**Background**

Data centre operators close the ends of their hot and cold aisles so that the two airs do not mix. The end frame is already standing. It now needs a hand-operated sliding double door. Technicians pass with equipment trolleys while the racks keep running.

**Goals**

- A clear way at least 900 mm wide, for 800 mm trolleys.
- A view into the aisle through each leaf, at least 350 x 1,300 mm.
- Each leaf slides with 25 N or less.
- Locked by key from outside; opened from inside without a key.
- All grips 800 to 1,300 mm above the floor.
- Shut, it stays in line at 25 Pa, with no gap round it wider than 5 mm.
- Two people can take a leaf off and rehang it, and no fixing comes loose.
- Works cost about 450 euros.

**Constraints**

- 1,000 doors a year.
- Frame: posts 1,200 mm apart, their faces flush with the header's. Each half of the header has three tapped M6 holes 1,891 mm above the floor: two 490 mm apart and one between, centred about 320 mm from the aisle's centreline. Each post has tapped M6 holes 16 to 20 mm outside its inner edge, at heights of 35, 63, 346, 1,292 and 1,328 mm.
- Room beyond each post's inner edge: 650 mm. Projection from the frame's face: 100 mm at most, with the key in and the handle at rest.
- No sill or track in the clear way. The floor may lie 2 mm high or low.
- Mass: 65 kg at most.
- No lasting set from a 250 N pull or lean at hand height, or from a leaf thrown open at 0.5 m/s.
- 20 openings a day for ten years, indoors, 15 to 45 °C.
- Exposed metal bonded to the frame, 0.1 ohm at most.
- The maker is a sheet-metal shop. It will not buy press tools for this product, and its tumbler takes nothing longer than 300 mm.

The designer's answer:

**What the doorway asks of a leaf**

Each leaf must cover half of a 1,200 mm doorway and overlap the post, so that a seal can sweep the post's face. I make it 635 wide. With a 3 mm centre gap it overlaps the post by 36.5 mm.

I estimate a leaf at 25 kg, or 245 N. The load cases are:

- Open: the weight hangs 530 mm out, 245 x 0.53 = 130 N m on the header.
- Air: 25 Pa x 0.635 x 1.99 m = 32 N a leaf.
- Lean: 250 N at 958 mm, with the rail at 1,947 mm, puts 250 x 989 / 1,931 = about 130 N on the foot.
- Thrown open: 25 kg at 0.5 m/s is 3.1 J. A buffer that gives 12 mm peaks near 500 N.

**Carrying the leaf past the end of its support**

1. *Telescopic ball rails, not a roller track.* A track would have to reach about 1,100 mm from the centreline, 535 beyond the last header hole. A bought three-member rail 600 long stays within the leaf's width when shut, and the open leaf overhangs by itself. It is rated at 227 kg a pair, so about 113 kg each against 25. Buying it also serves the cost aim.

2. *Stroke 530.* The rail's members still lap by 300 and 370. The leaves part by 1,063, or 1,007 between the tongues that align them.

3. *Rail behind the top border.* The rail is 19 thick, its carrier plate 5 and the leaf 25, so the leaf's front stands 49 off the frame.

4. *Eccentrics, not slotted holes.* Open, the weight puts 245 x 775 / 490 = 390 N down on one header fixing and about 145 N up on the other. Slots would hold this by friction alone. Two notches in the 5 mm carrier lie round 12 mm eccentric bushes and hold both ways by shape. Each bush sets its end by 1.5 mm up or down.

5. *A captive lock screw.* One M6 screw between the bushes fixes the sideways setting. A small link keeps it on the carrier when the leaf comes off.

**A thin leaf that does not twist**

6. *A folded pan in 1.5 mm DC01, 25 deep.* Going to 2 mm would make an open border 2.4 times stiffer in twist and add 6.6 kg. Closing the border into a tube does far more: about 56 x 23 mm enclosed gives a torsion constant near 63,000 mm⁴, against about 170 open. So a Z-shaped stiffener closes the outer border over its full height. The meeting border is closed above 1,200 mm only: the buffer strikes there, and the handle just below has to be fitted through the leaf's open back.

7. *Rail channel and bottom angle in 3 mm S235.* They are welded between the stiffeners and carry clinch nuts for the rail and the foot.

8. *Acrylic pane, 5 mm, behind a 425 x 1,462 opening.* Glass of 5 mm would bring the door to about 67 kg. Glass of 4 mm would fit at 63.5 kg, but has to be bought toughened to size, while we cut acrylic ourselves. From 20 to 45 °C the pane grows 1,490 x 0.00007 x 25 = 2.6 mm; it has 4. Retainers, held by nuts on studs, press it from behind between two foam tapes.

**Holding the foot without a sill**

9. *A long tab in a short guide.* A floor channel would cross the clear way. Instead a 630 mm steel tab hanging from the leaf's back runs through a 40 mm acetal guide fixed to the post. The tab stays in the guide over the whole stroke. Tab, guide and bottom brush are slotted for the floor's height.

**Locked outside, free inside**

10. *Hook and withdrawable pin.* A bought key-locked swing handle turns a 3 mm hook behind an 8 mm pin on the other leaf. The pin is a bought index plunger. Pulled 10 mm from inside, its tip clears the hook by 4, whatever the lock is doing.

11. *One steel angle, two uses.* At 958 mm it is the inside pull. At 1,310 mm it carries the rubber buffer, which meets a stop on the post 70 mm before the rail's own stops. The pull then still has 40 mm to the post for a hand.

**Closing the edges and the earth path**

12. *Brushes and foam.* Nylon brushes sweep posts and header and reach to 0.5 mm above the floor, all held in one extruded aluminium section, so one die serves every length. Foam 4.5 thick is squeezed to 3 in the centre gap. Below the side brushes a rubber flap, 3 thick, closes each outer foot to 2 mm from floor and post. It passes 0.5 from the floor guide, where a stiff plate could catch; rubber bends.

13. *Earth lead.* A 4 mm² lead, 400 long, joins each leaf to its post, so that bonding does not depend on the rail's balls. The wire itself is about 2 milliohm. Its terminals are forks with raised tips, which the nut holds in. Two turns of the nut let the fork out, whereas a ring would need nut and washer taken off.

**Making 1,000 a year**

- Skins: turret punched with tapped collars, folded, welded, powder coated. The collars give threads in thin sheet without loose nuts.
- Stiffeners, stud strips, channels, angles: laser cut, folded where needed, welded in and coated with the leaf.
- Small brackets, hook, keeper, links: laser cut, folded where needed, tumbled, then zinc or powder.
- Retainers, carriers, levelling tabs: laser cut, the retainers folded, then powder or zinc.
- Skins, stiffeners, stud strips, retainers, carriers and tabs are too long for the tumbler: edges brushed to a 0.25 mm break. The rail channels and bottom angles, 520 long, are brushed too.
- Eccentrics: turned from hexagon bar.
- Recessed pulls and floor guides: injection moulded, with draft.
- Brush holders: extruded, sawn, slotted.
- Panes: laser cut. Foam strips: slit and cut to length. Foot flaps: sheared from rubber sheet and punched.
- Bought: rails, handle, plunger, buffers, brushes, foam tape, leads, screws.

**Assembly**

1. Press studs and nuts into the inner pieces, weld these into the skin, mask the threads and earth pad, and coat.
2. Fit tape, pane and retainers, then pulls, handle, hook and foam.
3. Slide the brushes into their holders, pinch the ends and screw the holders on. Screw on the foot flaps.
4. Fit inside pulls, buffers and tabs.
5. Put the lock screw in its link and the link on the carrier; bolt the rail to carrier and leaf.
6. On site, fit guides, stops and earth leads to the posts and start the eccentrics' bolts.
7. Drop each leaf over its eccentrics 20 mm outward of its place and push it inward.
8. Level, set the gap and tighten; connect the earth leads; fit alignment brackets and keeper; try the full travel.

**Check against the brief**

- Clear way 900: met, 1,007 at the tongues.
- View 350 x 1,300: met, 425 x 1,462.
- Sliding force 25 N: to be tested.
- Key outside, free inside: met. The release takes a pull and then a slide, so it is no panic fitting. Whether the aisle is an escape route that needs one is still to be asked of the buyer.
- Grips 800 to 1,300: met, 898 to 1,180.
- In line at 25 Pa: to be tested. I estimate 3 mm of give at the free lower corner.
- Gaps up to 5 mm: missed at one setting of the bushes. The side brushes end 47 above the floor and alone would leave an opening at least 24 deep at each outer foot. The flaps leave 2 there. A floor 2 low makes that 4, and a leaf set 1.5 up on its bushes makes it 5.5, so the flap's round holes must become slots that let it down; a guide set 2 forward, with 0.5 of play, makes it 4.5 at the post.
- Leaf off with nothing loose: met. The lock screw is captive. The earth nut has 3.6 mm of stud behind it and backs off 2 to free the fork, so it and its toothed washer stay on the leaf. The fork joins the bonding test.
- Cost: not costed; parts and labour must be priced against the 450 euros before release. Bought rails, the single extrusion, the shared angle and a carrier that turns over for the other leaf serve it.
- Frame holes: met. Header fixings at 1,947 - 56 = 1,891, the outer two 490 apart; post fixings at 35, 63, 346, 1,292 and 1,328, 16 or 20 outside the inner edge.
- Room beside the posts 650: met, 575.
- Projection 100: met, 86 with the key in.
- No sill: met; the floor guides begin 596 from the centreline, and the clear way ends at 504.
- Floor 2 mm high or low: met; guide and brush move 3 either way.
- Mass 65 kg: met, 58.
- No press tools: met; sheet-metal parts are turret punched or laser cut, then folded where needed.
- 250 N pull or lean: to be tested. The weak spot is a sideways pull on the open leaf, which I estimate at 305 MPa in the rail's middle member against an assumed yield of 380, which the rail's maker has yet to confirm.
- Thrown open at 0.5 m/s: to be tested.
- Ten years' duty: to be tested.
- Bonding 0.1 ohm: to be tested at the joints.

Headroom is 1,877 under the carriers. That follows from hanging below the rail on the frame's holes, and tall people will have to stoop. This stays open: we must ask the buyer whether the header's holes can go higher, and have no answer yet. A soft pad must cover the carriers' lower edges and bolts, so that a knocked head is not cut, and must fold aside without coming off, so that a spanner reaches the bolts and the notches lift clear of their bushes. Its fit clear of the leaf has to be worked out, and it takes a little more headroom.

The model that follows does not yet have the head pads, so this need is missed and a knocked head can still be cut. We will not release the door until they are drawn and tried.

design.py (build123d, millimetres) builds the pieces and their assembly, and ends with product, the parts list, where each made piece names the folder of its shop programs. Its other words: bodies: what moves as one, the first standing still; joins: how the copies of a body hold; joints: a tree, each at 0 in the pose drawn; after: joints that move first; holds_by: the pair that keeps a setting, or hand, or load; stops: copies that meet at the end of a range; cables: drawn only; order: each copy with the way it comes from, and how far; show: about six seconds of the product at work; stands: false if it is held, hung or bolted down; mounted: what a wall, door or bench holds; comes_out: pulls right out; part_of: the larger machine; in_place: wound, tied or threaded where it sits; yearly: how many are made in a year; spec: the ratings, loads, sizes and flows of such a product; turn: leaves its place by turning; tools: tool points with their payload. Part 1 of 2:

FILE: design.py
"""Sliding double door for the end of a contained aisle: two steel leaves on ball bearing rails."""
from math import cos, radians, sin, sqrt, tan

from build123d import *

# On a leaf, x runs from the meeting edge, y back from the front face and z up from the floor.

# Sheet, all but the skins bent to an inside radius of one thickness
SKIN, MEDIUM, THICK, PLATE = 1.5, 2, 3, 5
CLEAR = {3: 3.4, 4: 4.5, 5: 5.5, 6: 6.6}  # clearance holes
CLINCH_D = 6.4  # hole for an M5 clinch nut
BREAK = 0.25  # edge break of the blanks that are too long to tumble, and pass a deburring brush instead

# Leaf
WIDTH, TOP, BOTTOM, DEPTH, GAP = 635, 1994, 22, 25, 3
MIDDLE, MIDDLE_Z = WIDTH / 2, (TOP + BOTTOM) / 2
RETURN, END_FLANGE = 22, 21
SKIN_R = 2.5  # inside radius of the skin's bends
RELIEF, CORNER_GAP = SKIN_R + 1.5 * SKIN, 0.3  # open corners of the pan
COLLAR = 1.3  # height of the tapped collars, which give 3.5 pitches of thread or more
RETURN_X = 12  # line of the screws in the meeting return
FOAM_W, FOAM_T, FOAM_L = 6, 4.5, 980  # two open-cell strips end to end on the left leaf: 2 kPa, or 24 N in all, when shut

# Window
WINDOW_W, WINDOW_H, WINDOW_R, WINDOW_Z = 425, 1462, 20, 1118
PANE_T, PANE_LAP, PANE_ROOM, PANE_R = 5, 14, 2, 5
TAPE_W, TAPE_T, TAPE_SQUEEZED = 10, 6, 4  # tapes and foam strips are drawn unsqueezed
PANE_W, PANE_H = WINDOW_W + 2 * PANE_LAP, WINDOW_H + 2 * PANE_LAP

# Frame inside the leaf and round the window, with x running outward from the pane's room
ROOM_X, ROOM_Z = PANE_W / 2 + PANE_ROOM, PANE_H / 2 + PANE_ROOM
STUD_PITCH = 2 * (WINDOW_Z - MIDDLE_Z)  # with one spare hole, the box stiffener fits either way up
STIFFENER, STUD_STRIP = (1963, 8, STUD_PITCH), (456, 3, 180)  # length, holes, pitch
LONG_RETAINER, SHORT_RETAINER = (1460, 7, STUD_PITCH), (420, *STUD_STRIP[1:])
STIFFENER_FOOT, STIFFENER_LEG, STRIP_W, RETAINER_FOOT, RETAINER_LIP = 33, DEPTH - 2 * SKIN, 34, 16, 12
BOX_LAP = 6  # of the box stiffener under the skin's return
FOLD_Z, FOLD_LAP = 1200, 4  # above the handle the meeting stiffener folds under its return too, clear of the collars
FOLD_RELIEF = (10, 24, 2)  # across, along, corner radius; centred on the leg's edge
CROSS_L = 2 * (ROOM_X + STIFFENER_FOOT - SKIN)  # rail channel and bottom angle, between the stiffeners' legs
STUD_X, STUD_D, STUD_L, STUD_HOLE = 9, 4, 10, 5

# Pull
GRIP_X = 38.5  # line of pulls and handle
PULL_Z, PULL_L, PULL_W, PULL_WALL, PULL_SCREWS = 958, 116, 36, 2.5, 103
RECESS_L, RECESS_W, RECESS_DEPTH, DRAFT = 86, 20, 16, 1.5
PULL_CUTOUT = (92, 26)

# Swing handle, about its spindle, with z toward the user
SPINDLE_Z, HOUSING_W, HOUSING_L, HOUSING_T, HOUSING_Y = 1147, 35, 150, 9, -42
HANDLE_CUTOUT, CUTOUT_Y, HOUSING_BACK, CLAMP_SCREWS = (25, 135), -40, 12, (20, -65)
LEVER_W, LEVER_BACK, LEVER_FRONT, LOCK_Y = 20, 4, 13, -90
PIVOT_Y, PIVOT_Z, EAR_W, LIFT, TURN = 4, 8.5, 8, 35, 90
LOCK_FACE, RING_Y, RING_Z, RING_R = LEVER_FRONT + 0.5, -2, 17, 6.5

# Latch
SQUARE, HOOK_Y, PIN_D, PIN_STROKE, PIN_BEVEL = 8, DEPTH + 4, 8, 10, 45
REACH = GRIP_X + GAP + RETURN_X  # spindle to keeper pin
CATCH = REACH + PIN_D / 2 + 0.3  # spindle to the hook's finger
NOSE, NOSE_BEVEL, NOSE_ANGLE = CATCH + 12, 2, 30
KEEPER_W, KEEPER_L, KEEPER_RISE, KEEPER_CROWN, KEEPER_SCREWS, KEEPER_SET = 24, 184, 20, 100, (-82, 82), 3
PLUNGER_D, PLUNGER_PITCH, PLUNGER_NOSE = 16, 1.5, 12

# Brushes; one extruded section holds them all
HOLDER_WALL, HOLDER_FLAT, HOLDER_W, HOLDER_T, HOLDER_HOLE = 1.5, 17, 26, 8, 8.5
BACK_W, BACK_T, BRISTLE_T, TUFT = 6, 5, 3, 5
BACK_X, BACK_PLAY, PINCH_L = 21.5, 0.6, 8  # a brush slides in freely, then the holder's ends are pinched on it
HOLDER_Z, HOLDER_Y, FLOOR_GAP = 66, 5, 0.5
SWEEP = 1.5  # side and head brushes are longer by this than the way to the frame
BOTTOM_HOLDER, SIDE_HOLDER = (WIDTH, 5, 149), (1947, 8, 273)  # length, screws, pitch
BOTTOM_SET, SIDE_SET = 6, 3  # travel in the slots under the screws' heads
SIDE_Z = TOP - SIDE_HOLDER[0] / 2
HEAD_Y, HEAD_HOLE = 9.5, HOLDER_HOLE - BOTTOM_SET / 2  # on the top flange a bottom holder hangs its channel behind the leaf
FLAP_T, FLAP_FRONT, FLAP_TOP, FLAP_GAP = 3, -8, 46, 2  # rubber below the side brush, and its way to floor and post
FLAP_SCREWS = [(DEPTH / 2, 30), (DEPTH / 2, 40)]  # midway between the flange's bends, whose folding would spoil a nearer thread

# Alignment brackets
ALIGN_Z = {1: 126, -1: 90}  # right leaf, left leaf
ALIGN_H, ALIGN_OUT, ALIGN_RAMP, ALIGN_ANGLE, ALIGN_SCREWS = 30, 28, (5, 17), 30, 15

# Rails
RAIL_L, RAIL_H, RAIL_T, RAIL_WEB = 600, 76, 19, 3
RAIL_X, RAIL_Y, RAIL_Z = MIDDLE, DEPTH, 1947
STROKE = 530  # to the buffer, well short of the rail's own stops
OUTER_BALLS, INNER_BALLS, BALL_D, BALL_PLAY = (10, 33.5), (4.5, 26.5), 6, 0.1
INNER_SCREWS, OUTER_SCREWS, ACCESS_D = (-225, -110, 0, 110, 225), (-255, -85, 85, 255), 11
LUG, LUG_Z = 8, 15
CHANNEL_CROWN, CHANNEL_W = 36, 66

# Mounting on the end frame, whose posts stand 1200 apart and whose holes are tapped ISO M6 x 1
FRAME_Y, JAMB_X = RAIL_Y + RAIL_T + PLATE, (1200 - GAP) / 2  # its face, which the brushes sweep, and the side of its doorway
CARRIER_UP, CARRIER_DOWN, HEADER_Z, ADJUST = 15, 70, -56, 6  # the header's screws lie below the rail, where a spanner reaches them
ECCENTRICS, ECCENTRIC_D, ECCENTRIC_L, ECCENTRIC_FLATS, ECCENTRIC_T = (-245, 245), 12, PLATE - 0.5, 17, 3
ECCENTRIC_BORE, ECCENTRIC_RELIEF, ECCENTRIC_CHAMFER, THROW = 6.2, (11.4, 1), 0.3, 1.5
NOTCH_W, NOTCH_FLARE, NOTCH_SHIFT, NOTCH_DROP = ECCENTRIC_D + 0.3, 4, 20, 26
TOOTH_T, FRAME_WASHER_T = {5: 0.6, 6: 0.7}, 1.6

# Link that keeps the carrier's lock screw captive, with x from that screw
LINK_W, LINK_NOSE, LINK_EYE, LINK_PIVOT = 20, 6, -12, -45
LOCK_SCREW_L, NECK_D = 12, 4.5

# End stop, a little above the leaf's centre of mass, and the angles on its back
STOP_Z, STOP_FOOT, STOP_LEG, STOP_H, STOP_SCREWS = 1310, 34, 21, 60, [(20, -18), (20, 18)]
BUFFER_Y, BUFFER_D, BUFFER_L, BUFFER_STUD = 15.5, 25, 40, 10
BLADE_X, BLADE_H, BLADE_L, BLADE_SCREWS = JAMB_X - BUFFER_L - STROKE, 30, 120, (-48, -16, 16, 48)

# Earth lead, which hangs behind the panel under the window
EARTH_X, EARTH_D, EARTH_STUD_L, LEAD_D = 25, 6, 12, 4
EARTH_Z = WINDOW_Z - ROOM_Z - EARTH_X
TERMINAL_L, TERMINAL_T, TERMINAL_R = 18, 1, 2.8

# Levelling tab and floor guide
TAB_L, TAB_BOTTOM, TAB_TOP, TAB_SCREWS, TAB_SCREW_Z = 630, 12, 56, (-248, -124, 0, 124, 248), 39
ANGLE_FOOT, ANGLE_LEG = 20, 30
GUIDE_X, GUIDE_Z, GUIDE_L, GUIDE_WALL, GUIDE_H, GROOVE = 614.5, 1, 40, 3.5, 13, THICK + 1
GUIDE_SCREWS, GUIDE_SCREW_Y, GUIDE_SET = 22, -14.5, 4
GUIDE_Y = DEPTH + THICK / 2
BRACKET_FOOT, BRACKET_LEG, POST_SCREWS = 46, 78, (34, 62)

LOW, HIGH = (Align.CENTER, Align.CENTER, Align.MIN), (Align.CENTER, Align.CENTER, Align.MAX)


def row(length, count, pitch):
    """Evenly spaced places about the middle of a strip."""
    return [(k - (count - 1) / 2) * pitch for k in range(count)]


def mid_lines():
    """The middle line of each bent section, from corner to corner."""
    b, c, d, e = SKIN / 2, MEDIUM / 2, THICK / 2, PLATE / 2
    lip, crown, hat = b + 2 * TAPE_SQUEEZED + PANE_T - SKIN, RAIL_Y - 2 * SKIN - d, CHANNEL_CROWN / 2 - d
    bridge = [(d, KEEPER_L / 2), (d, KEEPER_CROWN / 2 + KEEPER_RISE), (d + KEEPER_RISE, KEEPER_CROWN / 2)]
    tongue = c + (ALIGN_RAMP[1] - ALIGN_RAMP[0]) * tan(radians(ALIGN_ANGLE))
    zed = [(0, b), (STIFFENER_FOOT - b, b), (STIFFENER_FOOT - b, STIFFENER_LEG - b)]
    return {
        "sides": [(RETURN, DEPTH - b), (b, DEPTH - b), (b, b), (WIDTH - b, b), (WIDTH - b, DEPTH - b), (WIDTH - RETURN, DEPTH - b)],
        "ends": [(END_FLANGE, BOTTOM + b), (b, BOTTOM + b), (b, TOP - b), (END_FLANGE, TOP - b)],
        "stiffener": [(0, b), (STIFFENER_FOOT - b, b), (STIFFENER_FOOT - b, STIFFENER_LEG)],
        "fold": zed + [(MIDDLE - RETURN + FOLD_LAP - ROOM_X, STIFFENER_LEG - b)],
        "box": zed + [(MIDDLE - RETURN + BOX_LAP - ROOM_X, STIFFENER_LEG - b)],
        "retainer": [(RETAINER_FOOT, b), (b, b), (b, lip), (-RETAINER_LIP, lip)],
        "channel": [(d, -CHANNEL_W / 2), (d, -hat), (crown, -hat), (crown, hat), (d, hat), (d, CHANNEL_W / 2)],
        "angle": [(-ANGLE_FOOT, d), (-d, d), (-d, ANGLE_LEG)],
        "alignment": [(RETURN, c), (-ALIGN_RAMP[0], c), (-ALIGN_RAMP[1], tongue), (-ALIGN_OUT, tongue)],
        "blade": [(GAP / 2, d), (BLADE_X - d, d), (BLADE_X - d, BLADE_H)],
        "stop": [(STOP_FOOT, -d), (d, -d), (d, -STOP_LEG)],
        "keeper": bridge + [(y, -z) for y, z in reversed(bridge)],
        "bracket": [(-BRACKET_FOOT, e), (-e, e), (-e, BRACKET_LEG)],
    }


LINES = mid_lines()


def bent(name, t, r=None):
    """The section of a bent sheet of thickness t."""
    with BuildSketch() as section:
        with BuildLine():
            FilletPolyline(LINES[name], radius=(r or t) + t / 2)
        trace(line_width=t)
    return section.sketch


def cut_edges(sheet, t=SKIN):
    """Where the narrow, cut faces of a folded sheet of thickness t meet its two sides."""
    edges = [e for face in sheet.faces() if face.area < t * face.outer_wire().length / 2 for e in face.edges()]
    return [e for e in edges if edges.count(e) == 1]


def flat_edges(plate):
    """The outline and the holes of a flat piece, on both its sides."""
    return plate.faces().sort_by(SortBy.AREA)[-2:].edges()


def tapped_holes(side):
    """A skin's tapped collars as (thread, place, place): in its face, its outer and top flanges and its meeting return."""
    face = [(4, MIDDLE + x, HOLDER_Z - HOLDER_HOLE) for x in row(*BOTTOM_HOLDER)]
    face += [(3, GRIP_X, PULL_Z + k * PULL_SCREWS / 2) for k in (-1, 1)]
    flange = [(4, HOLDER_Y + HOLDER_HOLE, SIDE_Z + z) for z in row(*SIDE_HOLDER)]
    flange += [(4, y, z) for y, z in FLAP_SCREWS]
    top = [(4, MIDDLE + x, HEAD_Y + HEAD_HOLE) for x in row(*BOTTOM_HOLDER)]
    back = [(5, RETURN_X, ALIGN_Z[side] + k * ALIGN_SCREWS / 2) for k in (-1, 1)]
    back += [(5, RETURN_X, SPINDLE_Z + z) for z in KEEPER_SCREWS if side < 0]
    back += [(5, RETURN_X, middle + z) for middle in (PULL_Z, STOP_Z) for z in BLADE_SCREWS]
    return face, flange, top, back


# ---------------------------------------------------------------- made pieces

def make_skin(side):
    """Steel pan of the right (1) or left (-1) leaf."""
    face, flange, top, back = tapped_holes(side)
    collars = [(d, Plane((x, 0, z), z_dir=(0, 1, 0))) for d, x, z in face]
    collars += [(d, Plane((WIDTH, y, z), z_dir=(-1, 0, 0))) for d, y, z in flange]
    collars += [(d, Plane((x, y, TOP), z_dir=(0, 0, -1))) for d, x, y in top]
    collars += [(d, Plane((x, DEPTH, z), z_dir=(0, -1, 0))) for d, x, z in back]
    with BuildPart() as skin:
        with BuildSketch(Plane.XY.offset(BOTTOM + RELIEF)):
            add(bent("sides", SKIN, SKIN_R))
        extrude(amount=TOP - BOTTOM - 2 * RELIEF)
        with BuildSketch(Plane.YZ.offset(RELIEF)):
            add(bent("ends", SKIN, SKIN_R))
        extrude(amount=WIDTH - 2 * RELIEF)
        # beyond their bends the flanges run on and all but close the corners
        with BuildSketch(Plane.XY.offset(BOTTOM)):
            add(bent("sides", SKIN, SKIN_R))
            Rectangle(WIDTH, RELIEF, align=Align.MIN, mode=Mode.SUBTRACT)
        extrude(amount=TOP - BOTTOM)
        with Locations([(MIDDLE, (RELIEF + END_FLANGE) / 2, z) for z in (BOTTOM + SKIN / 2, TOP - SKIN / 2)]):
            Box(WIDTH - 2 * (SKIN + CORNER_GAP), END_FLANGE - RELIEF, SKIN)
        with BuildSketch(Plane.XZ):
            with Locations((MIDDLE, WINDOW_Z)):
                RectangleRounded(WINDOW_W, WINDOW_H, WINDOW_R)
        extrude(amount=-SKIN, mode=Mode.SUBTRACT)
        chamfer(cut_edges(skin), BREAK)
        with BuildSketch(Plane.XZ):
            with Locations((GRIP_X, PULL_Z)):
                SlotOverall(*PULL_CUTOUT, rotation=90)
            if side > 0:
                with Locations((GRIP_X, SPINDLE_Z + CUTOUT_Y)):
                    Rectangle(*HANDLE_CUTOUT)
        extrude(amount=-SKIN, mode=Mode.SUBTRACT)
        for thread in (3, 4, 5):
            with Locations([plane for d, plane in collars if d == thread]):
                Cylinder((thread + SKIN) / 2, SKIN + COLLAR, align=LOW)
                Cylinder(thread / 2, SKIN + COLLAR, align=LOW, mode=Mode.SUBTRACT)
        if side < 0:
            mirror(about=Plane.YZ, mode=Mode.REPLACE)
    return skin.part


def make_stiffener(side):
    """Upright angle of the right (1) or left (-1) leaf, with holes for the retainer's clinch studs.
    Its fold is welded under the meeting return: from the rail down past the buffer, that border is a tube which the blow cannot twist."""
    half, start = STIFFENER[0] / 2, FOLD_Z - MIDDLE_Z
    with BuildPart() as stiffener:
        for section, end in (("stiffener", -half), ("fold", half)):
            with BuildSketch(Plane.XY.offset(start)):
                add(bent(section, SKIN))
            extrude(amount=end - start)
        with BuildSketch(Plane.YZ):
            with Locations((STIFFENER_LEG, start - FOLD_RELIEF[1] / 2)):
                RectangleRounded(*FOLD_RELIEF)
        extrude(amount=STIFFENER_FOOT, mode=Mode.SUBTRACT)
        chamfer(cut_edges(stiffener), BREAK)
        with BuildSketch(Plane.XZ):
            with Locations([(STUD_X, WINDOW_Z - MIDDLE_Z + z) for z in row(*LONG_RETAINER)]):
                Circle(STUD_D / 2)
        extrude(amount=-SKIN, mode=Mode.SUBTRACT)
        if side > 0:
            mirror(about=Plane.XY, mode=Mode.REPLACE)
    return stiffener.part


def make_box_stiffener():
    """Welded to the skin's face and under its return, it closes the outer border into a tube that keeps the leaf from twisting."""
    with BuildPart() as stiffener:
        with BuildSketch():
            add(bent("box", SKIN))
        extrude(amount=STIFFENER[0] / 2, both=True)
        chamfer(cut_edges(stiffener), BREAK)
        with BuildSketch(Plane.XZ):
            with Locations([(STUD_X, z) for z in row(*STIFFENER)]):
                Circle(STUD_D / 2)
        extrude(amount=-SKIN, mode=Mode.SUBTRACT)
    return stiffener.part


def make_stud_strip():
    """Carries the studs above and below the window; the lower one also takes the earth stud."""
    with BuildPart() as strip:
        with BuildSketch(Plane.XZ):
            Rectangle(STRIP_W, STUD_STRIP[0], align=(Align.MIN, Align.CENTER))
        extrude(amount=-SKIN)
        chamfer(flat_edges(strip), BREAK)
        with BuildSketch(Plane.XZ):
            with Locations([(STUD_X, z) for z in row(*STUD_STRIP)]):
                Circle(STUD_D / 2)
            with Locations((EARTH_X, 0)):
                Circle(EARTH_D / 2)
        extrude(amount=-SKIN, mode=Mode.SUBTRACT)
    return strip.part


def make_rail_channel():
    """Hat that lies on the stiffeners' feet, its flanges cut back from their bends."""
    with BuildPart() as channel:
        with BuildSketch(Plane.YZ):
            add(bent("channel", THICK))
        extrude(amount=CROSS_L / 2, both=True)
        with Locations((-CROSS_L / 2, THICK, 0), (CROSS_L / 2, THICK, 0)):
            Box(4, 2 * THICK + 1.5, CHANNEL_W, mode=Mode.SUBTRACT)
        chamfer(cut_edges(channel, THICK), BREAK)
        with BuildSketch(Plane.XZ):
            with Locations([(RAIL_X - MIDDLE + x, 0) for x in INNER_SCREWS]):
                Circle(CLINCH_D / 2)
        extrude(amount=-RAIL_Y, mode=Mode.SUBTRACT)
    return channel.part


def make_bottom_angle():
    with BuildPart() as angle:
        with BuildSketch(Plane.YZ):
            add(bent("angle", THICK))
        extrude(amount=CROSS_L / 2, both=True)
        chamfer(cut_edges(angle, THICK), BREAK)
        with BuildSketch(Plane.XZ):
            with Locations([(x, TAB_SCREW_Z - BOTTOM - SKIN) for x in TAB_SCREWS]):
                Circle(CLINCH_D / 2)
        extrude(amount=THICK, mode=Mode.SUBTRACT)
    return angle.part


def make_window():
    with BuildPart() as window:
        with BuildSketch():
            RectangleRounded(PANE_W, PANE_H, PANE_R)
        extrude(amount=PANE_T)
    return window.part


def make_retainer(size):
    """Z strip that presses the pane between its two tapes."""
    with BuildPart() as retainer:
        with BuildSketch():
            add(bent("retainer", SKIN))
        extrude(amount=size[0] / 2, both=True)
        chamfer(cut_edges(retainer), BREAK)
        with BuildSketch(Plane.XZ):
            with Locations([(STUD_X, z) for z in row(*size)]):
                Circle(STUD_HOLE / 2)
        extrude(amount=-SKIN, mode=Mode.SUBTRACT)
    return retainer.part


def pull_recess():
    with BuildPart() as recess:
        with BuildSketch(Plane.XY.offset(PULL_WALL)):
            SlotOverall(RECESS_L, RECESS_W, rotation=90)
        extrude(amount=-RECESS_DEPTH, taper=DRAFT)
        fillet(recess.edges().group_by(Axis.Z)[0], 3)
    return recess.part


def make_pull():
    with BuildPart() as pull:
        with BuildSketch():
            SlotOverall(RECESS_L + 2 * PULL_WALL, RECESS_W + 2 * PULL_WALL, rotation=90)
        extrude(amount=-RECESS_DEPTH, taper=DRAFT)
        fillet(pull.edges().group_by(Axis.Z)[0], 3 + PULL_WALL)
        with BuildSketch():
            SlotOverall(PULL_L, PULL_W, rotation=90)
        extrude(amount=PULL_WALL, taper=DRAFT)
        fillet(pull.faces().filter_by(Plane.XY).sort_by(Axis.Z)[1].inner_wires()[0].edges(), 0.6)
        add(pull_recess(), mode=Mode.SUBTRACT)
        fillet(pull.edges().group_by(Axis.Z)[-1], 1.2)
        with Locations([(0, k * PULL_SCREWS / 2, PULL_WALL) for k in (-1, 1)]):
            CounterSinkHole(CLEAR[3] / 2, 3.36, PULL_WALL, 90)  # ISO 10642 M3
    return pull.part


def holder_section(pinch=0):
    """Flat for the screws, then a lipped channel for the brush's back."""
    high, play = HOLDER_T - pinch, BACK_PLAY - pinch
    with BuildSketch() as section:
        Polygon((0, 0), (HOLDER_W, 0), (HOLDER_W, high), (HOLDER_FLAT, high),
                (HOLDER_FLAT - 1, HOLDER_WALL), (0, HOLDER_WALL), align=None)
        with Locations((BACK_X, high / 2)):
            Rectangle(BACK_W + play, BACK_T + play, mode=Mode.SUBTRACT)
            Rectangle(HOLDER_W, BRISTLE_T + play, align=(Align.MIN, Align.CENTER), mode=Mode.SUBTRACT)
        fillet(section.vertices(), 0.4)
    return section.sketch


def make_holder(size, travel, pinch=BACK_PLAY):
    with BuildPart() as holder:
        with BuildSketch():
            add(holder_section())
        extrude(amount=size[0] / 2 - PINCH_L, both=True)
        with BuildSketch(Plane.XY.offset(-size[0] / 2), Plane.XY.offset(size[0] / 2 - PINCH_L)):
            add(holder_section(pinch))
        extrude(amount=PINCH_L)
        with BuildSketch(Plane.XZ):
            with Locations([(HOLDER_HOLE, z) for z in row(*size)]):
                SlotCenterToCenter(travel, CLEAR[4])
        extrude(amount=-HOLDER_WALL, mode=Mode.SUBTRACT)
    return holder.part


def make_foam_strip():
    with BuildPart() as strip:
        Box(FOAM_T, FOAM_W, FOAM_L)
    return strip.part

def make_foot_flap():
    """Closes the leaf's outer foot below the side brush; being rubber, it yields to the floor and the guide."""
    with BuildPart() as flap:
        with BuildSketch(Plane.YZ):
            with Locations((FLAP_FRONT, FLAP_GAP)):
                Rectangle(FRAME_Y - FLAP_GAP - FLAP_FRONT, FLAP_TOP - FLAP_GAP, align=Align.MIN)
            with Locations(FLAP_SCREWS):
                Circle(CLEAR[4] / 2, mode=Mode.SUBTRACT)
        extrude(amount=FLAP_T / 2, both=True)
    return flap.part


def make_alignment_bracket():
    """Its ramp rides behind the other leaf as the two meet."""
    with BuildPart() as bracket:
        with BuildSketch():
            add(bent("alignment", MEDIUM))
        extrude(amount=ALIGN_H / 2, both=True)
        fillet(bracket.edges().filter_by(Axis.Y).group_by(Axis.X)[0], 2)
        with BuildSketch(Plane.XZ):
            with Locations([(RETURN_X, k * ALIGN_SCREWS / 2) for k in (-1, 1)]):
                Circle(CLEAR[5] / 2)
        extrude(amount=-MEDIUM, mode=Mode.SUBTRACT)
    return bracket.part


def make_levelling_tab():
    """Runs in the floor guide; where the floor is low, tab, guide and brush are let down in their slots."""
    with BuildPart() as tab:
        with BuildSketch():
            with Locations((0, (TAB_TOP + TAB_BOTTOM) / 2)):
                RectangleRounded(TAB_L, TAB_TOP - TAB_BOTTOM, 4)
            with Locations([(x, TAB_SCREW_Z + ADJUST / 2) for x in TAB_SCREWS]):
                SlotCenterToCenter(ADJUST + 2, CLEAR[5], rotation=90, mode=Mode.SUBTRACT)
        extrude(amount=THICK)
        chamfer(flat_edges(tab), BREAK)
    return tab.part

def make_hook(bevelled=True):
    """On the handle's 8 mm square, it swings up behind the keeper's pin; its finger's slope draws the leaves together.
    If the door is shut with the hook thrown, the bevel of its nose rides under the pin, which snaps in behind the finger."""
    throat = PIN_D / 2 + 2.5  # takes leaves that hang at unequal heights
    with BuildPart() as hook:
        with BuildSketch() as outline:
            Polygon((12, 12), (-14, 12), (9 - REACH, -throat), (-CATCH, -throat), (-CATCH, 5), (-CATCH - 2, 14),
                    (-NOSE, 14), (-NOSE, -11), (-CATCH - 3, -21), (12, -12), align=None)
            fillet(outline.vertices().group_by(Axis.X)[-1], 10)
            fillet(outline.vertices().filter_by(lambda v: v.X < -12), 2.5)
            Rectangle(SQUARE + 0.2, SQUARE + 0.2, mode=Mode.SUBTRACT)
        extrude(amount=THICK)
        if bevelled:
            split(bisect_by=Plane(Pos(-NOSE, 0, NOSE_BEVEL) * Rot(0, NOSE_ANGLE, 0)))
    return hook.part


def make_keeper():
    """Bridge over the hook's swing; its slots set how tightly the hook draws."""
    with BuildPart() as keeper:
        with BuildSketch(Plane.YZ):
            add(bent("keeper", THICK))
        extrude(amount=KEEPER_W / 2, both=True)
        ends = keeper.edges().filter_by(Axis.Y).group_by(Axis.Z)
        fillet(ends[0] + ends[-1], 3)
        with BuildSketch(Plane.XZ):
            Circle(PLUNGER_D / 2 + 0.15)
            with Locations([(0, z) for z in KEEPER_SCREWS]):
                SlotCenterToCenter(KEEPER_SET, CLEAR[5])
        extrude(amount=-KEEPER_RISE - THICK, mode=Mode.SUBTRACT)
    return keeper.part


def make_rail_carrier():
    """Drops over two eccentrics and slides onto them: its notches then hold both weight and lift, and set the centre gap."""
    half, edge = NOTCH_W / 2, -CARRIER_DOWN - HEADER_Z
    level = ECCENTRIC_D / 2 - half  # the notches' upper edges rest on the eccentrics
    with BuildPart() as carrier:
        with BuildSketch():
            with Locations((0, (CARRIER_UP - CARRIER_DOWN) / 2)):
                RectangleRounded(RAIL_L, CARRIER_UP + CARRIER_DOWN, 4)
            with Locations([(x - NOTCH_SHIFT, HEADER_Z) for x in ECCENTRICS]):
                SlotArc(Edge.make_line((0, level), (NOTCH_SHIFT + ADJUST / 2, level)), NOTCH_W, mode=Mode.SUBTRACT)
                Polygon((-half, level), (-half - NOTCH_FLARE, edge), (half + NOTCH_FLARE, edge), (half, level), align=None, mode=Mode.SUBTRACT)
            with Locations((0, HEADER_Z)):  # the screw that locks the setting
                SlotCenterToCenter(ADJUST, CLEAR[6] + 2 * THROW, mode=Mode.SUBTRACT)
            with Locations([(x, 0) for x in INNER_SCREWS]):
                Circle(ACCESS_D / 2, mode=Mode.SUBTRACT)
            with Locations([(x, 0) for x in OUTER_SCREWS] + [(LINK_PIVOT, HEADER_Z)]):
                Circle(2.5, mode=Mode.SUBTRACT)  # tapped M5
        extrude(amount=PLATE)
        chamfer(flat_edges(carrier), BREAK)
    return carrier.part


def make_screw_link():
    """The lock screw goes in through the eye, which then lies beyond the carrier's slot; its thread cannot pass the link's own slot.
    The link swings on its own screw to follow the carrier's setting, and that screw is tightened last."""
    with BuildPart() as link:
        with BuildSketch():
            SlotArc(Edge.make_line((LINK_PIVOT, 0), (LINK_NOSE, 0)), LINK_W)
            SlotArc(Edge.make_line((LINK_EYE, 0), (ADJUST / 2, 0)), NECK_D + 0.3, mode=Mode.SUBTRACT)
            with Locations((LINK_EYE, 0)):
                Circle(CLEAR[6] / 2, mode=Mode.SUBTRACT)
            with Locations((LINK_PIVOT, 0)):
                Circle(CLEAR[5] / 2, mode=Mode.SUBTRACT)
        extrude(amount=MEDIUM)
    return link.part


def make_eccentric():
    """Hexagon bush with its bore off centre: a spanner turns it to raise or lower one end of the carrier, and its bolt locks it."""
    with BuildPart() as eccentric:
        with BuildSketch():
            RegularPolygon(ECCENTRIC_FLATS / 2, 6, major_radius=False)
        extrude(amount=ECCENTRIC_T)
        Cylinder(ECCENTRIC_RELIEF[0] / 2, ECCENTRIC_RELIEF[1], align=HIGH)
        with Locations((0, 0, -ECCENTRIC_L)):
            Cylinder(ECCENTRIC_D / 2, ECCENTRIC_L - ECCENTRIC_RELIEF[1], align=LOW)
        chamfer(eccentric.edges().sort_by(Axis.Z)[0], ECCENTRIC_CHAMFER)
        with Locations((THROW, 0)):
            Hole(ECCENTRIC_BORE / 2)
    return eccentric.part


def make_post_stop():
    """Its leg carries the jamb's face forward to just behind the leaf, and takes the buffer's blow."""
    with BuildPart() as stop:
        with BuildSketch():
            add(bent("stop", THICK))
        extrude(amount=STOP_H / 2, both=True)
        fillet(stop.edges().filter_by(Axis.X).group_by(Axis.Y)[0], 4)
        with BuildSketch(Plane.XZ):
            with Locations(STOP_SCREWS):
                Circle(CLEAR[6] / 2)
        extrude(amount=THICK, mode=Mode.SUBTRACT)
    return stop.part


def make_blade():
    """Angle on a leaf's meeting return: one is the pull inside the aisle, and one, well above the hand, carries the buffer."""
    with BuildPart() as blade:
        with BuildSketch():
            add(bent("blade", THICK))
        extrude(amount=BLADE_L / 2, both=True)
        fillet(blade.edges().filter_by(Axis.X).group_by(Axis.Y)[-1], 10)
        with BuildSketch(Plane.XZ):
            with Locations([(RETURN_X, z) for z in BLADE_SCREWS]):
                Circle(CLEAR[5] / 2)
        extrude(amount=-THICK, mode=Mode.SUBTRACT)
        with Locations(Plane((BLADE_X, BUFFER_Y, 0), z_dir=(1, 0, 0))):
            Hole(CLEAR[6] / 2, THICK)
    return blade.part


def make_guide_bracket():
    with BuildPart() as bracket:
        with BuildSketch(Plane.YZ):
            add(bent("bracket", PLATE))
        extrude(amount=GUIDE_L / 2, both=True)
        fillet(bracket.edges().filter_by(Axis.Y).group_by(Axis.Z)[-1], 4)
        with BuildSketch(Plane.XZ):
            with Locations([(0, z) for z in POST_SCREWS]):
                SlotCenterToCenter(ADJUST, CLEAR[6], rotation=90)
        extrude(amount=PLATE, mode=Mode.SUBTRACT)
        with BuildSketch():
            with Locations([(k * GUIDE_SCREWS / 2, GUIDE_Y + GUIDE_SCREW_Y - FRAME_Y) for k in (-1, 1)]):
                Circle(2.5)  # tapped M5
        extrude(amount=PLATE, mode=Mode.SUBTRACT)
    return bracket.part


def make_door_guide():
    """Two cheeks on a base, with a flared groove for the levelling tab; its slots set the leaf plumb."""
    cheek, front, back = (GROOVE + GUIDE_WALL) / 2, GUIDE_SCREW_Y - GUIDE_SET / 2 - 6.5, GROOVE / 2 + GUIDE_WALL + 1.5
    with BuildPart() as guide:
        with BuildSketch():
            with Locations((0, (front + back) / 2)):
                RectangleRounded(GUIDE_L, back - front, 2)
        extrude(amount=GUIDE_WALL, taper=DRAFT)
        with BuildSketch():
            with Locations((0, cheek), (0, -cheek)):
                SlotOverall(GUIDE_L - 3, GUIDE_WALL)
        extrude(amount=GUIDE_H, taper=1)
        base = guide.faces().filter_by(Plane.XY).sort_by(Axis.Z)[1]
        fillet([edge for root in base.inner_wires() for edge in root.edges()], 1.2)
        fillet(guide.edges().group_by(Axis.Z)[-1], 1.2)
        with BuildSketch(Plane.XY.offset(GUIDE_WALL)):
            with Locations([(k * GUIDE_SCREWS / 2, GUIDE_SCREW_Y) for k in (-1, 1)]):
                SlotCenterToCenter(GUIDE_SET, CLEAR[5] + 0.2, rotation=90)
        extrude(amount=-GUIDE_WALL, taper=DRAFT, mode=Mode.SUBTRACT)
    return guide.part


# ---------------------------------------------------------------- bought units

def rail_member(back, toward, half, reach, balls, holes, access, lug):
    """Outer or inner member: a channel with two races, its fixing holes and a stop lug."""
    with BuildPart() as member:
        with BuildSketch(Plane.YZ):
            with Locations((back + toward * reach / 2, 0)):
                Rectangle(reach, 2 * half)
            with Locations((back + toward * (reach / 2 + RAIL_WEB), 0)):
                Rectangle(reach, 2 * half - 6, mode=Mode.SUBTRACT)
            with Locations(balls, (balls[0], -balls[1])):
                Circle((BALL_D + BALL_PLAY) / 2, mode=Mode.SUBTRACT)
        extrude(amount=RAIL_L / 2, both=True)
        with Locations((lug * RAIL_L / 4, back + toward * 5, lug * LUG_Z)):
            Box(LUG, 10, 4)
        with BuildSketch(Plane.XZ):
            with Locations([(x, 0) for x in holes]):
                Circle(CLEAR[5] / 2)
            with Locations([(x, 0) for x in access]):
                Circle(ACCESS_D / 2)
        extrude(amount=-RAIL_T, mode=Mode.SUBTRACT)
    return member.part


def make_rail_outer():
    return rail_member(RAIL_T, -1, RAIL_H / 2, 14, OUTER_BALLS, OUTER_SCREWS, INNER_SCREWS, 1)


def make_rail_inner():
    return rail_member(0, 1, INNER_BALLS[1] - 1.5, 7.5, INNER_BALLS, INNER_SCREWS, OUTER_SCREWS, -1)


def make_rail_middle():
    """Its flanges bear a sideways pull of 250 N on the open leaf's outer edge, at 305 MPa."""
    with BuildPart() as member:
        with BuildSketch(Plane.YZ):
            with Locations((RAIL_T / 2, 0)):
                Rectangle(3, 60)
            with Locations((8, 30), (8, -30)):
                Rectangle(15, 6)
            with Locations([(y, k * z) for y, z in (OUTER_BALLS, INNER_BALLS) for k in (-1, 1)]):
                Circle(BALL_D / 2)
        extrude(amount=RAIL_L / 2, both=True)
        with BuildSketch(Plane.XZ):
            with Locations((0, LUG_Z), (0, -LUG_Z)):
                Rectangle(RAIL_L / 2 + LUG, 6)
            with Locations([(x, 0) for x in INNER_SCREWS + OUTER_SCREWS]):
                Circle(ACCESS_D / 2)
        extrude(amount=-RAIL_T, mode=Mode.SUBTRACT)
    return member.part


def make_handle_housing():
    with BuildPart() as housing:
        with BuildSketch():
            with Locations((0, HOUSING_Y)):
                RectangleRounded(HOUSING_W, HOUSING_L, 3)
        extrude(amount=HOUSING_T)
        fillet(housing.edges().group_by(Axis.Z)[-1], 1.5)
        with Locations((0, CUTOUT_Y)):
            Box(HANDLE_CUTOUT[0] - 0.4, HANDLE_CUTOUT[1] - 0.4, HOUSING_BACK, align=HIGH)
        with BuildSketch(Plane.XY.offset(1.2)):  # the lever's bed
            Circle(LEVER_W / 2 + 2)
            with Locations((0, LOCK_Y / 2 - 2)):
                SlotCenterToCenter(2 - LOCK_Y, LEVER_W + 0.6, rotation=90)
        extrude(amount=HOUSING_T, mode=Mode.SUBTRACT)
        with Locations((0, LOCK_Y - 2.5, -8)):  # the lock's well, and the ledge that its cam lies behind
            Box(LEVER_W + 0.6, 21, 9.2, align=LOW, mode=Mode.SUBTRACT)
        with Locations((0, LOCK_Y, -8)):
            Box(LEVER_W + 0.6, 22, 3.7, align=LOW, mode=Mode.SUBTRACT)
        Cylinder(7.05, 2 * HOUSING_BACK, mode=Mode.SUBTRACT)
        with Locations((0, 0, -1)):
            Cylinder(9.1, 3, align=LOW, mode=Mode.SUBTRACT)
        with Locations((0, 0, -6)):  # room for the spindle's stop lug
            Cylinder(10, 4, 90 + TURN, align=None, mode=Mode.SUBTRACT)
        with Locations([(0, y, -HOUSING_BACK) for y in CLAMP_SCREWS]):
            Cylinder(2, 9, align=LOW, mode=Mode.SUBTRACT)
    return housing.part


def make_handle_spindle():
    tail = sqrt(LEVER_W ** 2 - EAR_W ** 2) / 2 - PIVOT_Y  # the lifted lever's tail stops on the spindle's face
    face = PIVOT_Z - tail * sin(radians(LIFT)) - (PIVOT_Z - LEVER_BACK) * cos(radians(LIFT))
    with BuildPart() as spindle:
        with BuildSketch(Plane.XZ):
            Polygon((0, face), (0, -HOOK_Y), (7, -HOOK_Y), (7, -HOUSING_BACK - 2), (9, -HOUSING_BACK - 2), (9, -HOUSING_BACK - 0.1),
                    (7, -HOUSING_BACK - 0.1), (7, -0.95), (9, -0.95), (9, face), align=None)
        revolve(axis=Axis.Z)
        with Locations((0, 0, -5.5)):
            Cylinder(9.7, 3, 90, align=None)
        with Locations((0, 0, -HOOK_Y)):
            Box(SQUARE, SQUARE, THICK - 0.3, align=HIGH)
        with Locations((0, 0, -HOOK_Y - THICK)):
            Cylinder(3, 12, align=LOW, mode=Mode.SUBTRACT)
        with Locations((0, PIVOT_Y, PIVOT_Z)):  # ear and pivot pin
            Box(EAR_W - 0.2, 5, PIVOT_Z, align=HIGH)
            Cylinder(2.5, EAR_W - 0.2, rotation=(0, 90, 0))
            Cylinder(1.5, 14, rotation=(0, 90, 0))
    return spindle.part


def make_handle_lever():
    with BuildPart() as lever:
        with BuildSketch(Plane.XY.offset(LEVER_BACK)):
            with Locations((0, LOCK_Y / 2)):
                SlotCenterToCenter(-LOCK_Y, LEVER_W, rotation=90)
        extrude(amount=LEVER_FRONT - LEVER_BACK)
        fillet(lever.edges().group_by(Axis.Z)[-1], 2)
        with Locations((0, PIVOT_Y, PIVOT_Z + 3)):
            Box(EAR_W, 7, PIVOT_Z, align=HIGH, mode=Mode.SUBTRACT)
        with Locations((0, PIVOT_Y, PIVOT_Z)):
            Box(EAR_W, LEVER_W, PIVOT_Z, align=(Align.CENTER, Align.MIN, Align.MAX), mode=Mode.SUBTRACT)
            Cylinder(1.55, 14.2, rotation=(0, 90, 0), mode=Mode.SUBTRACT)
        with Locations((0, LOCK_Y, 0)):  # the lock's barrel, with room for the plug's stop lug
            Cylinder(7.5, 2 * LEVER_BACK)
            Cylinder(5.55, 2 * LEVER_FRONT, mode=Mode.SUBTRACT)
        with Locations((0, LOCK_Y, 6)):
            Cylinder(7.5, 3, 90 + TURN, align=None, mode=Mode.SUBTRACT)
    return lever.part


def make_lock_plug():
    with BuildPart() as plug:
        with BuildSketch(Plane.XY.offset(-LEVER_BACK - 0.5)):  # cam
            Circle(6.5)
            SlotCenterPoint((0, 3.5), (0, 7), 6)
        extrude(amount=-2)
        with Locations((0, 0, LOCK_FACE)):
            Cylinder(5.5, LOCK_FACE + LEVER_BACK + 0.5, align=HIGH)
            Cylinder(8, 0.45, align=HIGH)
            Box(2.1, 6.1, 16, align=HIGH, mode=Mode.SUBTRACT)
        with BuildSketch(Plane.XY.offset(6.2)):  # stop lug
            Circle(7.3)
            Circle(5, mode=Mode.SUBTRACT)
            Rectangle(8, 8, align=Align.MIN, mode=Mode.INTERSECT)
        extrude(amount=2.6)
    return plug.part


def make_key():
    with BuildPart() as key:
        with BuildSketch(Plane.YZ):
            with Locations((0, LOCK_FACE)):
                Rectangle(6, 15, align=(Align.CENTER, Align.MAX))
                Rectangle(10, 14, align=(Align.CENTER, Align.MIN))
            with Locations((RING_Y, RING_Z)):
                Circle(1, mode=Mode.SUBTRACT)
        extrude(amount=1, both=True)
    return key.part


def make_key_head():
    with BuildPart() as head:
        with BuildSketch(Plane.YZ):
            with Locations((0, RING_Z + 11)):
                RectangleRounded(22, 18, 6)
        extrude(amount=2.25, both=True)
        fillet(head.edges().filter_by(Plane.YZ), 1)
        add(make_key(), mode=Mode.SUBTRACT)
    return head.part


def make_key_ring():
    with BuildPart() as ring:
        Torus(RING_R, 0.6)
    return ring.part


def make_spare_key():
    with BuildPart() as key:
        with BuildSketch(Plane.YZ):
            with Locations((-3.8, 0)):
                Circle(6.5)
            Polygon((-8, 3), (-22, 3), (-25, 0), (-22, -3), (-19, -1.5), (-17, -3), (-15, -1.5), (-13, -3), (-8, -3), align=None)
            with Locations((-0.3, 0)):
                Circle(1, mode=Mode.SUBTRACT)
        extrude(amount=1, both=True)
    return key.part


def make_handle_clamp():
    """Cap that bears on the skin only, so that its screws draw the housing tight."""
    with BuildPart() as clamp:
        with Locations((0, CUTOUT_Y, -SKIN)):
            Box(HANDLE_CUTOUT[0] + 5, HANDLE_CUTOUT[1] + 5, HOUSING_BACK + 2 - SKIN, align=HIGH)
            Box(*HANDLE_CUTOUT, HOUSING_BACK - SKIN + 0.3, align=HIGH, mode=Mode.SUBTRACT)
        Hole(9.5)
        with Locations([(0, y) for y in CLAMP_SCREWS]):
            Hole(CLEAR[4] / 2)
    return clamp.part


def make_plunger_body():
    """The keeper's pin is an index plunger: pulled from inside the aisle, it frees a locked door."""
    with BuildPart() as body:
        with BuildSketch():
            RegularPolygon(9.5, 6, major_radius=False)
        extrude(amount=5)
        Cylinder(PLUNGER_D / 2, PLUNGER_NOSE, align=HIGH)
        Hole(PIN_D / 2 + 0.03)
        with Locations((0, 0, 3 - PLUNGER_NOSE)):
            Box(PIN_D + 1.1, PIN_D + 1.1, PIN_STROKE + 2, align=LOW, mode=Mode.SUBTRACT)
    return body.part


def make_plunger_pin():
    """Its square collar keeps the bevel toward the hook; its tip all but meets the leaf's return, so the hook cannot slip under it."""
    tip, r = -PLUNGER_NOSE - PIN_STROKE, PIN_D / 2
    with BuildPart() as pin:
        with BuildSketch(Plane.XZ):
            Polygon((0, tip), (r, tip), (r, 5.2), (7, 5.2), (7, 18), (12.5, 22), (12.5, 26), (9, 29), (0, 29), align=None)
        revolve(axis=Axis.Z)
        with Locations((0, 0, 3 - PLUNGER_NOSE)):
            Box(PIN_D + 1, PIN_D + 1, 2, align=LOW)
        split(bisect_by=Plane(Pos(0.5 - r, 0, tip) * Rot(0, -PIN_BEVEL, 0)))
    return pin.part


def make_buffer():
    with BuildPart() as buffer:
        Cylinder(BUFFER_D / 2, BUFFER_L, align=LOW)
        fillet(buffer.edges().sort_by(Axis.Z)[-1], 3)
        Cylinder(3, BUFFER_STUD, align=HIGH)
    return buffer.part


def make_terminal():
    """Fork terminal for M6, crimped on the earth lead. Its raised tips catch on the nut, which frees it in two turns and stays on its stud."""
    fork = 7.2  # the tips clear the nut's corners
    with BuildPart() as terminal:
        with BuildSketch():
            Circle(6)
            Rectangle(TERMINAL_L, 2 * TERMINAL_R, align=(Align.MIN, Align.CENTER))
            Rectangle(fork, 12, align=(Align.MAX, Align.CENTER))
            Circle(3.2, mode=Mode.SUBTRACT)
            Rectangle(fork, 6.4, align=(Align.MAX, Align.CENTER), mode=Mode.SUBTRACT)
        extrude(amount=TERMINAL_T)
        with Locations((0.5 - fork, 4.6, 0), (0.5 - fork, -4.6, 0)):
            Box(1, 2.8, 2 * TERMINAL_T, align=LOW)
        with Locations(Plane((TERMINAL_L, 0, TERMINAL_R), z_dir=(1, 0, 0))):
            Cylinder(TERMINAL_R, TERMINAL_L / 2, align=HIGH)
            Cylinder(LEAD_D / 2, TERMINAL_L / 2, align=HIGH, mode=Mode.SUBTRACT)
    return terminal.part


def make_brush(length, tip, fan):
    """Strip brush in its holder's coordinates: a steel back and tufts that fan out between two heights."""
    root, middle = BACK_X + BACK_W / 2, (HOLDER_T - BACK_PLAY) / 2
    low, high = middle - BRISTLE_T / 2, middle + BRISTLE_T / 2
    with BuildPart() as brush:
        with BuildSketch():
            with Locations((BACK_X, middle)):
                RectangleRounded(BACK_W, BACK_T, 1)
            Polygon((root, low), (HOLDER_W, low), (tip, fan[0]), (tip, fan[1]), (HOLDER_W, high), (root, high), align=None)
        extrude(amount=length / 2, both=True)
        with BuildSketch(Plane.XZ):
            with Locations([(tip, z + 0.4 * TUFT * sin(z * z)) for z in row(length, length // TUFT - 1, TUFT)]):
                Rectangle(2 * (tip - HOLDER_W - 1), 0.5)
        extrude(amount=-fan[1] - 1, mode=Mode.SUBTRACT)
    return brush.part


def make_window_tape():
    with BuildPart() as tape:
        with BuildSketch():
            Rectangle(PANE_W - 2, PANE_H - 2)
            Rectangle(PANE_W - 2 - 2 * TAPE_W, PANE_H - 2 - 2 * TAPE_W, mode=Mode.SUBTRACT)
        extrude(amount=TAPE_T)
    return tape.part


# ---------------------------------------------------------------- standard parts

def make_pan_screw(d, length):
    """ISO 7045, cross recess."""
    head, high = {4: (8, 3.1), 5: (9.5, 3.7), 6: (12, 4.6)}[d]
    with BuildPart() as screw:
        Cylinder(head / 2, high, align=LOW)
        fillet(screw.edges().sort_by(Axis.Z)[-1], 0.6 * high)
        Cylinder(d / 2, length, align=HIGH)
        with BuildSketch(Plane.XY.offset(high)):
            Rectangle(d, d / 5)
            Rectangle(d / 5, d)
        extrude(amount=-high / 2, mode=Mode.SUBTRACT)
    return screw.part


def make_bolt(d, length):
    """ISO 4017."""
    flats, high = {5: (8, 3.5), 6: (10, 4)}[d]
    with BuildPart() as bolt:
        with BuildSketch():
            RegularPolygon(flats / 2, 6, major_radius=False)
        extrude(amount=high)
        Cylinder(d / 2, length, align=HIGH)
    return bolt.part


def make_lock_screw():
    """Captive screw with a waisted shank: undone, its short thread draws back into the carrier's slot."""
    with BuildPart() as screw:
        add(make_bolt(6, LOCK_SCREW_L))
        with BuildSketch():
            Circle(3)
            Circle(NECK_D / 2, mode=Mode.SUBTRACT)
        extrude(amount=PLATE - LOCK_SCREW_L, mode=Mode.SUBTRACT)
    return screw.part


def make_pull_screw():
    """ISO 10642 M3 x 6."""
    with BuildPart() as screw:
        Cone(1.5, 3.36, 1.86, align=HIGH)
        Cylinder(1.5, 6, align=HIGH)
        with BuildSketch():
            RegularPolygon(1, 6, major_radius=False)
        extrude(amount=-1.2, mode=Mode.SUBTRACT)
    return screw.part


def make_nut(d, flats, high):
    with BuildPart() as nut:
        with BuildSketch():
            RegularPolygon(flats / 2, 6, major_radius=False)
            Circle(d / 2, mode=Mode.SUBTRACT)
        extrude(amount=high)
    return nut.part


def make_clinch_nut():
    with BuildPart() as nut:
        Cylinder(4.35, 2, align=LOW)
        Cylinder(CLINCH_D / 2, 0.9, align=HIGH)
        Hole(2.5)
    return nut.part

def make_washer(bore, outside, t, teeth=0):
    with BuildPart() as washer:
        with BuildSketch():
            Circle(outside / 2)
            Circle(bore / 2, mode=Mode.SUBTRACT)
            if teeth:
                with PolarLocations(outside / 2, teeth):
                    Rectangle(2, 1.4, mode=Mode.SUBTRACT)
        extrude(amount=t)
    return washer.part


def make_stud(d, length):
    with BuildPart() as stud:
        Cylinder(d / 2, length, align=LOW)
    return stud.part


# ---------------------------------------------------------------- places

SIDES = (1, -1)  # right leaf, left leaf
FRONT, REAR, DOWN = Rot(90, 0, 0), Rot(-90, 0, 0), Rot(180, 0, 0)  # turn a piece's z that way
SPINDLE_X, PIN_X = GAP / 2 + GRIP_X, -GAP / 2 - RETURN_X
HANDLE = Pos(SPINDLE_X, 0, SPINDLE_Z) * FRONT
LOCK, HOOK_BACK = HANDLE * Pos(0, LOCK_Y), HANDLE * Pos(0, 0, -HOOK_Y - THICK) * DOWN
PLUNGER = Pos(PIN_X, DEPTH + KEEPER_RISE + THICK, SPINDLE_Z) * REAR


def at(side, x, y, z):
    return Pos(side * (GAP / 2 + x), y, z)


def hand(side):
    """Turns a piece over for the left leaf."""
    return Rot(0, 90 - 90 * side, 0)


def uprights(side, z=WINDOW_Z):
    """At the window's inner and outer edge."""
    return [at(side, MIDDLE, SKIN, z) * hand(k * side) * Pos(ROOM_X, 0, 0) for k in (-1, 1)]


def crossbars(side):
    """Below and above the window."""
    return [at(side, MIDDLE, SKIN, WINDOW_Z) * Rot(0, a, 0) * Pos(ROOM_Z, 0, 0) for a in (90, 270)]


def studs(side):
    return [p * Pos(STUD_X, 0, z) * REAR for places, size in ((uprights, LONG_RETAINER), (crossbars, STUD_STRIP)) for p in places(side) for z in row(*size)]

def bottom_holder(side):
    return at(side, MIDDLE, 0, HOLDER_Z) * Plane((0, 0, 0), (0, 0, -1), (-1, 0, 0)).location


def side_holder(side):
    return at(side, WIDTH, HOLDER_Y, SIDE_Z) * Plane((0, 0, 0), (0, 1, 0), (0, 0, -side)).location


def head_holder(side):
    return at(side, MIDDLE, HEAD_Y, TOP + HOLDER_WALL) * Plane((0, 0, 0), (0, 1, 0), (-1, 0, 0)).location


def holder_screws(side):
    head = [head_holder(side) * Pos(HEAD_HOLE, 0, z) * FRONT for z in row(*BOTTOM_HOLDER)]
    return [p * Pos(HOLDER_HOLE, HOLDER_WALL, z) * REAR
            for p, size in ((bottom_holder(side), BOTTOM_HOLDER), (side_holder(side), SIDE_HOLDER)) for z in row(*size)] + head


def rail(side):
    return at(side, RAIL_X, RAIL_Y, RAIL_Z) * hand(side)


def rail_screws(side):
    """Seats in the inner member, then in the outer one."""
    return ([rail(side) * Pos(x, RAIL_WEB, 0) * REAR for x in INNER_SCREWS],
            [rail(side) * Pos(x, RAIL_T - RAIL_WEB, 0) * FRONT for x in OUTER_SCREWS])


def guide_screws(side):
    return [at(side, GUIDE_X + k * GUIDE_SCREWS / 2, GUIDE_Y + GUIDE_SCREW_Y, GUIDE_Z + PLATE + GUIDE_WALL) for k in (-1, 1)]


def flap_screws(side):
    return [at(side, WIDTH + FLAP_T, y, z) * Rot(0, 90 * side, 0) for y, z in FLAP_SCREWS]


def lock_seat(side):
    return at(side, RAIL_X, FRAME_Y - PLATE, RAIL_Z + HEADER_Z) * hand(side) * FRONT


def eccentrics(side):
    """At the middle of their throw."""
    return [lock_seat(side) * Pos(x, 0) for x in ECCENTRICS]


def buffer_seat(side):
    return at(side, BLADE_X, DEPTH + BUFFER_Y, STOP_Z) * Rot(0, 90 * side, 0)


def frame_screws(side):
    """Seats on the guide bracket and the post stop."""
    seats = [(GUIDE_X, PLATE, GUIDE_Z + z) for z in POST_SCREWS] + [(JAMB_X + x, THICK, STOP_Z + z) for x, z in STOP_SCREWS]
    return [at(side, x, FRAME_Y - t, z) * FRONT for x, t, z in seats]


def terminals(side):
    """The earth lead's ends, on the leaf and on the post, each on a tooth washer and pointing down."""
    seats = at(side, MIDDLE, 2 * SKIN, EARTH_Z) * REAR * Rot(0, 0, 90), at(side, GUIDE_X, FRAME_Y, EARTH_Z) * FRONT * Rot(0, 0, -90)
    return [p * Pos(0, 0, TOOTH_T[6]) for p in seats]


if __name__ == "__main__":
    box, channel, angle = make_box_stiffener(), make_rail_channel(), make_bottom_angle()
    window, tape = make_window(), make_window_tape()
    strip, long_retainer, short_retainer = make_stud_strip(), make_retainer(LONG_RETAINER), make_retainer(SHORT_RETAINER)
    low_holder, edge_holder = make_holder(BOTTOM_HOLDER, BOTTOM_SET), make_holder(SIDE_HOLDER, SIDE_SET)
    low_brush = make_brush(BOTTOM_HOLDER[0], HOLDER_Z - FLOOR_GAP, (6, 13))
    edge_brush = make_brush(SIDE_HOLDER[0], FRAME_Y + SWEEP - HOLDER_Y, (2, 6))
    head_brush = make_brush(BOTTOM_HOLDER[0], FRAME_Y + SWEEP - HEAD_Y, (2, 6))
    pull, foam, alignment, tab = make_pull(), make_foam_strip(), make_alignment_bracket(), make_levelling_tab()
    flap, flap_washer = make_foot_flap(), make_washer(4.3, 9, 0.8)
    outer, middle, inner, carrier = make_rail_outer(), make_rail_middle(), make_rail_inner(), make_rail_carrier()
    bracket, guide, eccentric = make_guide_bracket(), make_door_guide(), make_eccentric()
    link, lock_screw = make_screw_link(), make_lock_screw()
    blade, post_stop, buffer, terminal = make_blade(), make_post_stop(), make_buffer(), make_terminal()
    bolt = {size: make_bolt(*size) for size in ((5, 10), (6, 12), (6, 16))}
    pan = {size: make_pan_screw(*size) for size in ((4, 5), (4, 8), (5, 6), (5, 8), (5, 10), (6, 12))}
    pull_screw, stud, nut, clinch_nut = make_pull_screw(), make_stud(STUD_D, STUD_L), make_nut(4, 7, 5), make_clinch_nut()
    earth_stud, plain_nut, frame_washer = make_stud(EARTH_D, EARTH_STUD_L), make_nut(6, 10, 5.2), make_washer(6.4, 18, FRAME_WASHER_T)
    washer, tooth = make_washer(5.3, 10, 1), {5: make_washer(5.3, 10, TOOTH_T[5], 8), 6: make_washer(6.4, 11, TOOTH_T[6], 8)}
    assembly = Compound(children=[
        at(1, 0, 0, 0) * make_skin(1),  # Right skin-1
        uprights(1, MIDDLE_Z)[0] * make_stiffener(1),  # Stiffener-1
        uprights(-1, MIDDLE_Z)[0] * make_stiffener(-1),  # Left stiffener-1
        *[uprights(s, MIDDLE_Z)[1] * box for s in SIDES],  # Box stiffener
        *[p * strip for s in SIDES for p in crossbars(s)],  # Stud strip
        *[p * stud for s in SIDES for p in studs(s)],  # Clinch stud
        *[at(s, MIDDLE, 2 * SKIN, RAIL_Z) * hand(s) * channel for s in SIDES],  # Rail channel
        *[rail(s) * Pos(x, -THICK, 0) * FRONT * clinch_nut for s in SIDES for x in INNER_SCREWS],  # Rail clinch nut
        *[at(s, MIDDLE, DEPTH, BOTTOM + SKIN) * angle for s in SIDES],  # Bottom angle
        *[at(s, MIDDLE + x, DEPTH - THICK, TAB_SCREW_Z) * FRONT * clinch_nut for s in SIDES for x in TAB_SCREWS],  # Tab clinch nut
        *[at(s, MIDDLE, SKIN + y, WINDOW_Z) * REAR * tape for s in SIDES for y in (0, TAPE_SQUEEZED + PANE_T)],  # Window tape
        *[at(s, MIDDLE, SKIN + TAPE_SQUEEZED, WINDOW_Z) * REAR * window for s in SIDES],  # Window
        *[p * Pos(0, SKIN) * long_retainer for s in SIDES for p in uprights(s)],  # Long retainer
        *[p * Pos(0, SKIN) * short_retainer for s in SIDES for p in crossbars(s)],  # Short retainer
        *[p * Pos(0, 0, 2 * SKIN) * nut for s in SIDES for p in studs(s)],  # Retainer nut
        *[at(s, GRIP_X, 0, PULL_Z) * FRONT * pull for s in SIDES],  # Pull
        *[at(s, GRIP_X, -PULL_WALL, PULL_Z + k * PULL_SCREWS / 2) * FRONT * pull_screw for s in SIDES for k in (-1, 1)],  # Pull screw
        *[bottom_holder(s) * low_holder for s in SIDES],  # Bottom holder
        *[bottom_holder(s) * low_brush for s in SIDES],  # Bottom brush
        *[side_holder(s) * edge_holder for s in SIDES],  # Side holder
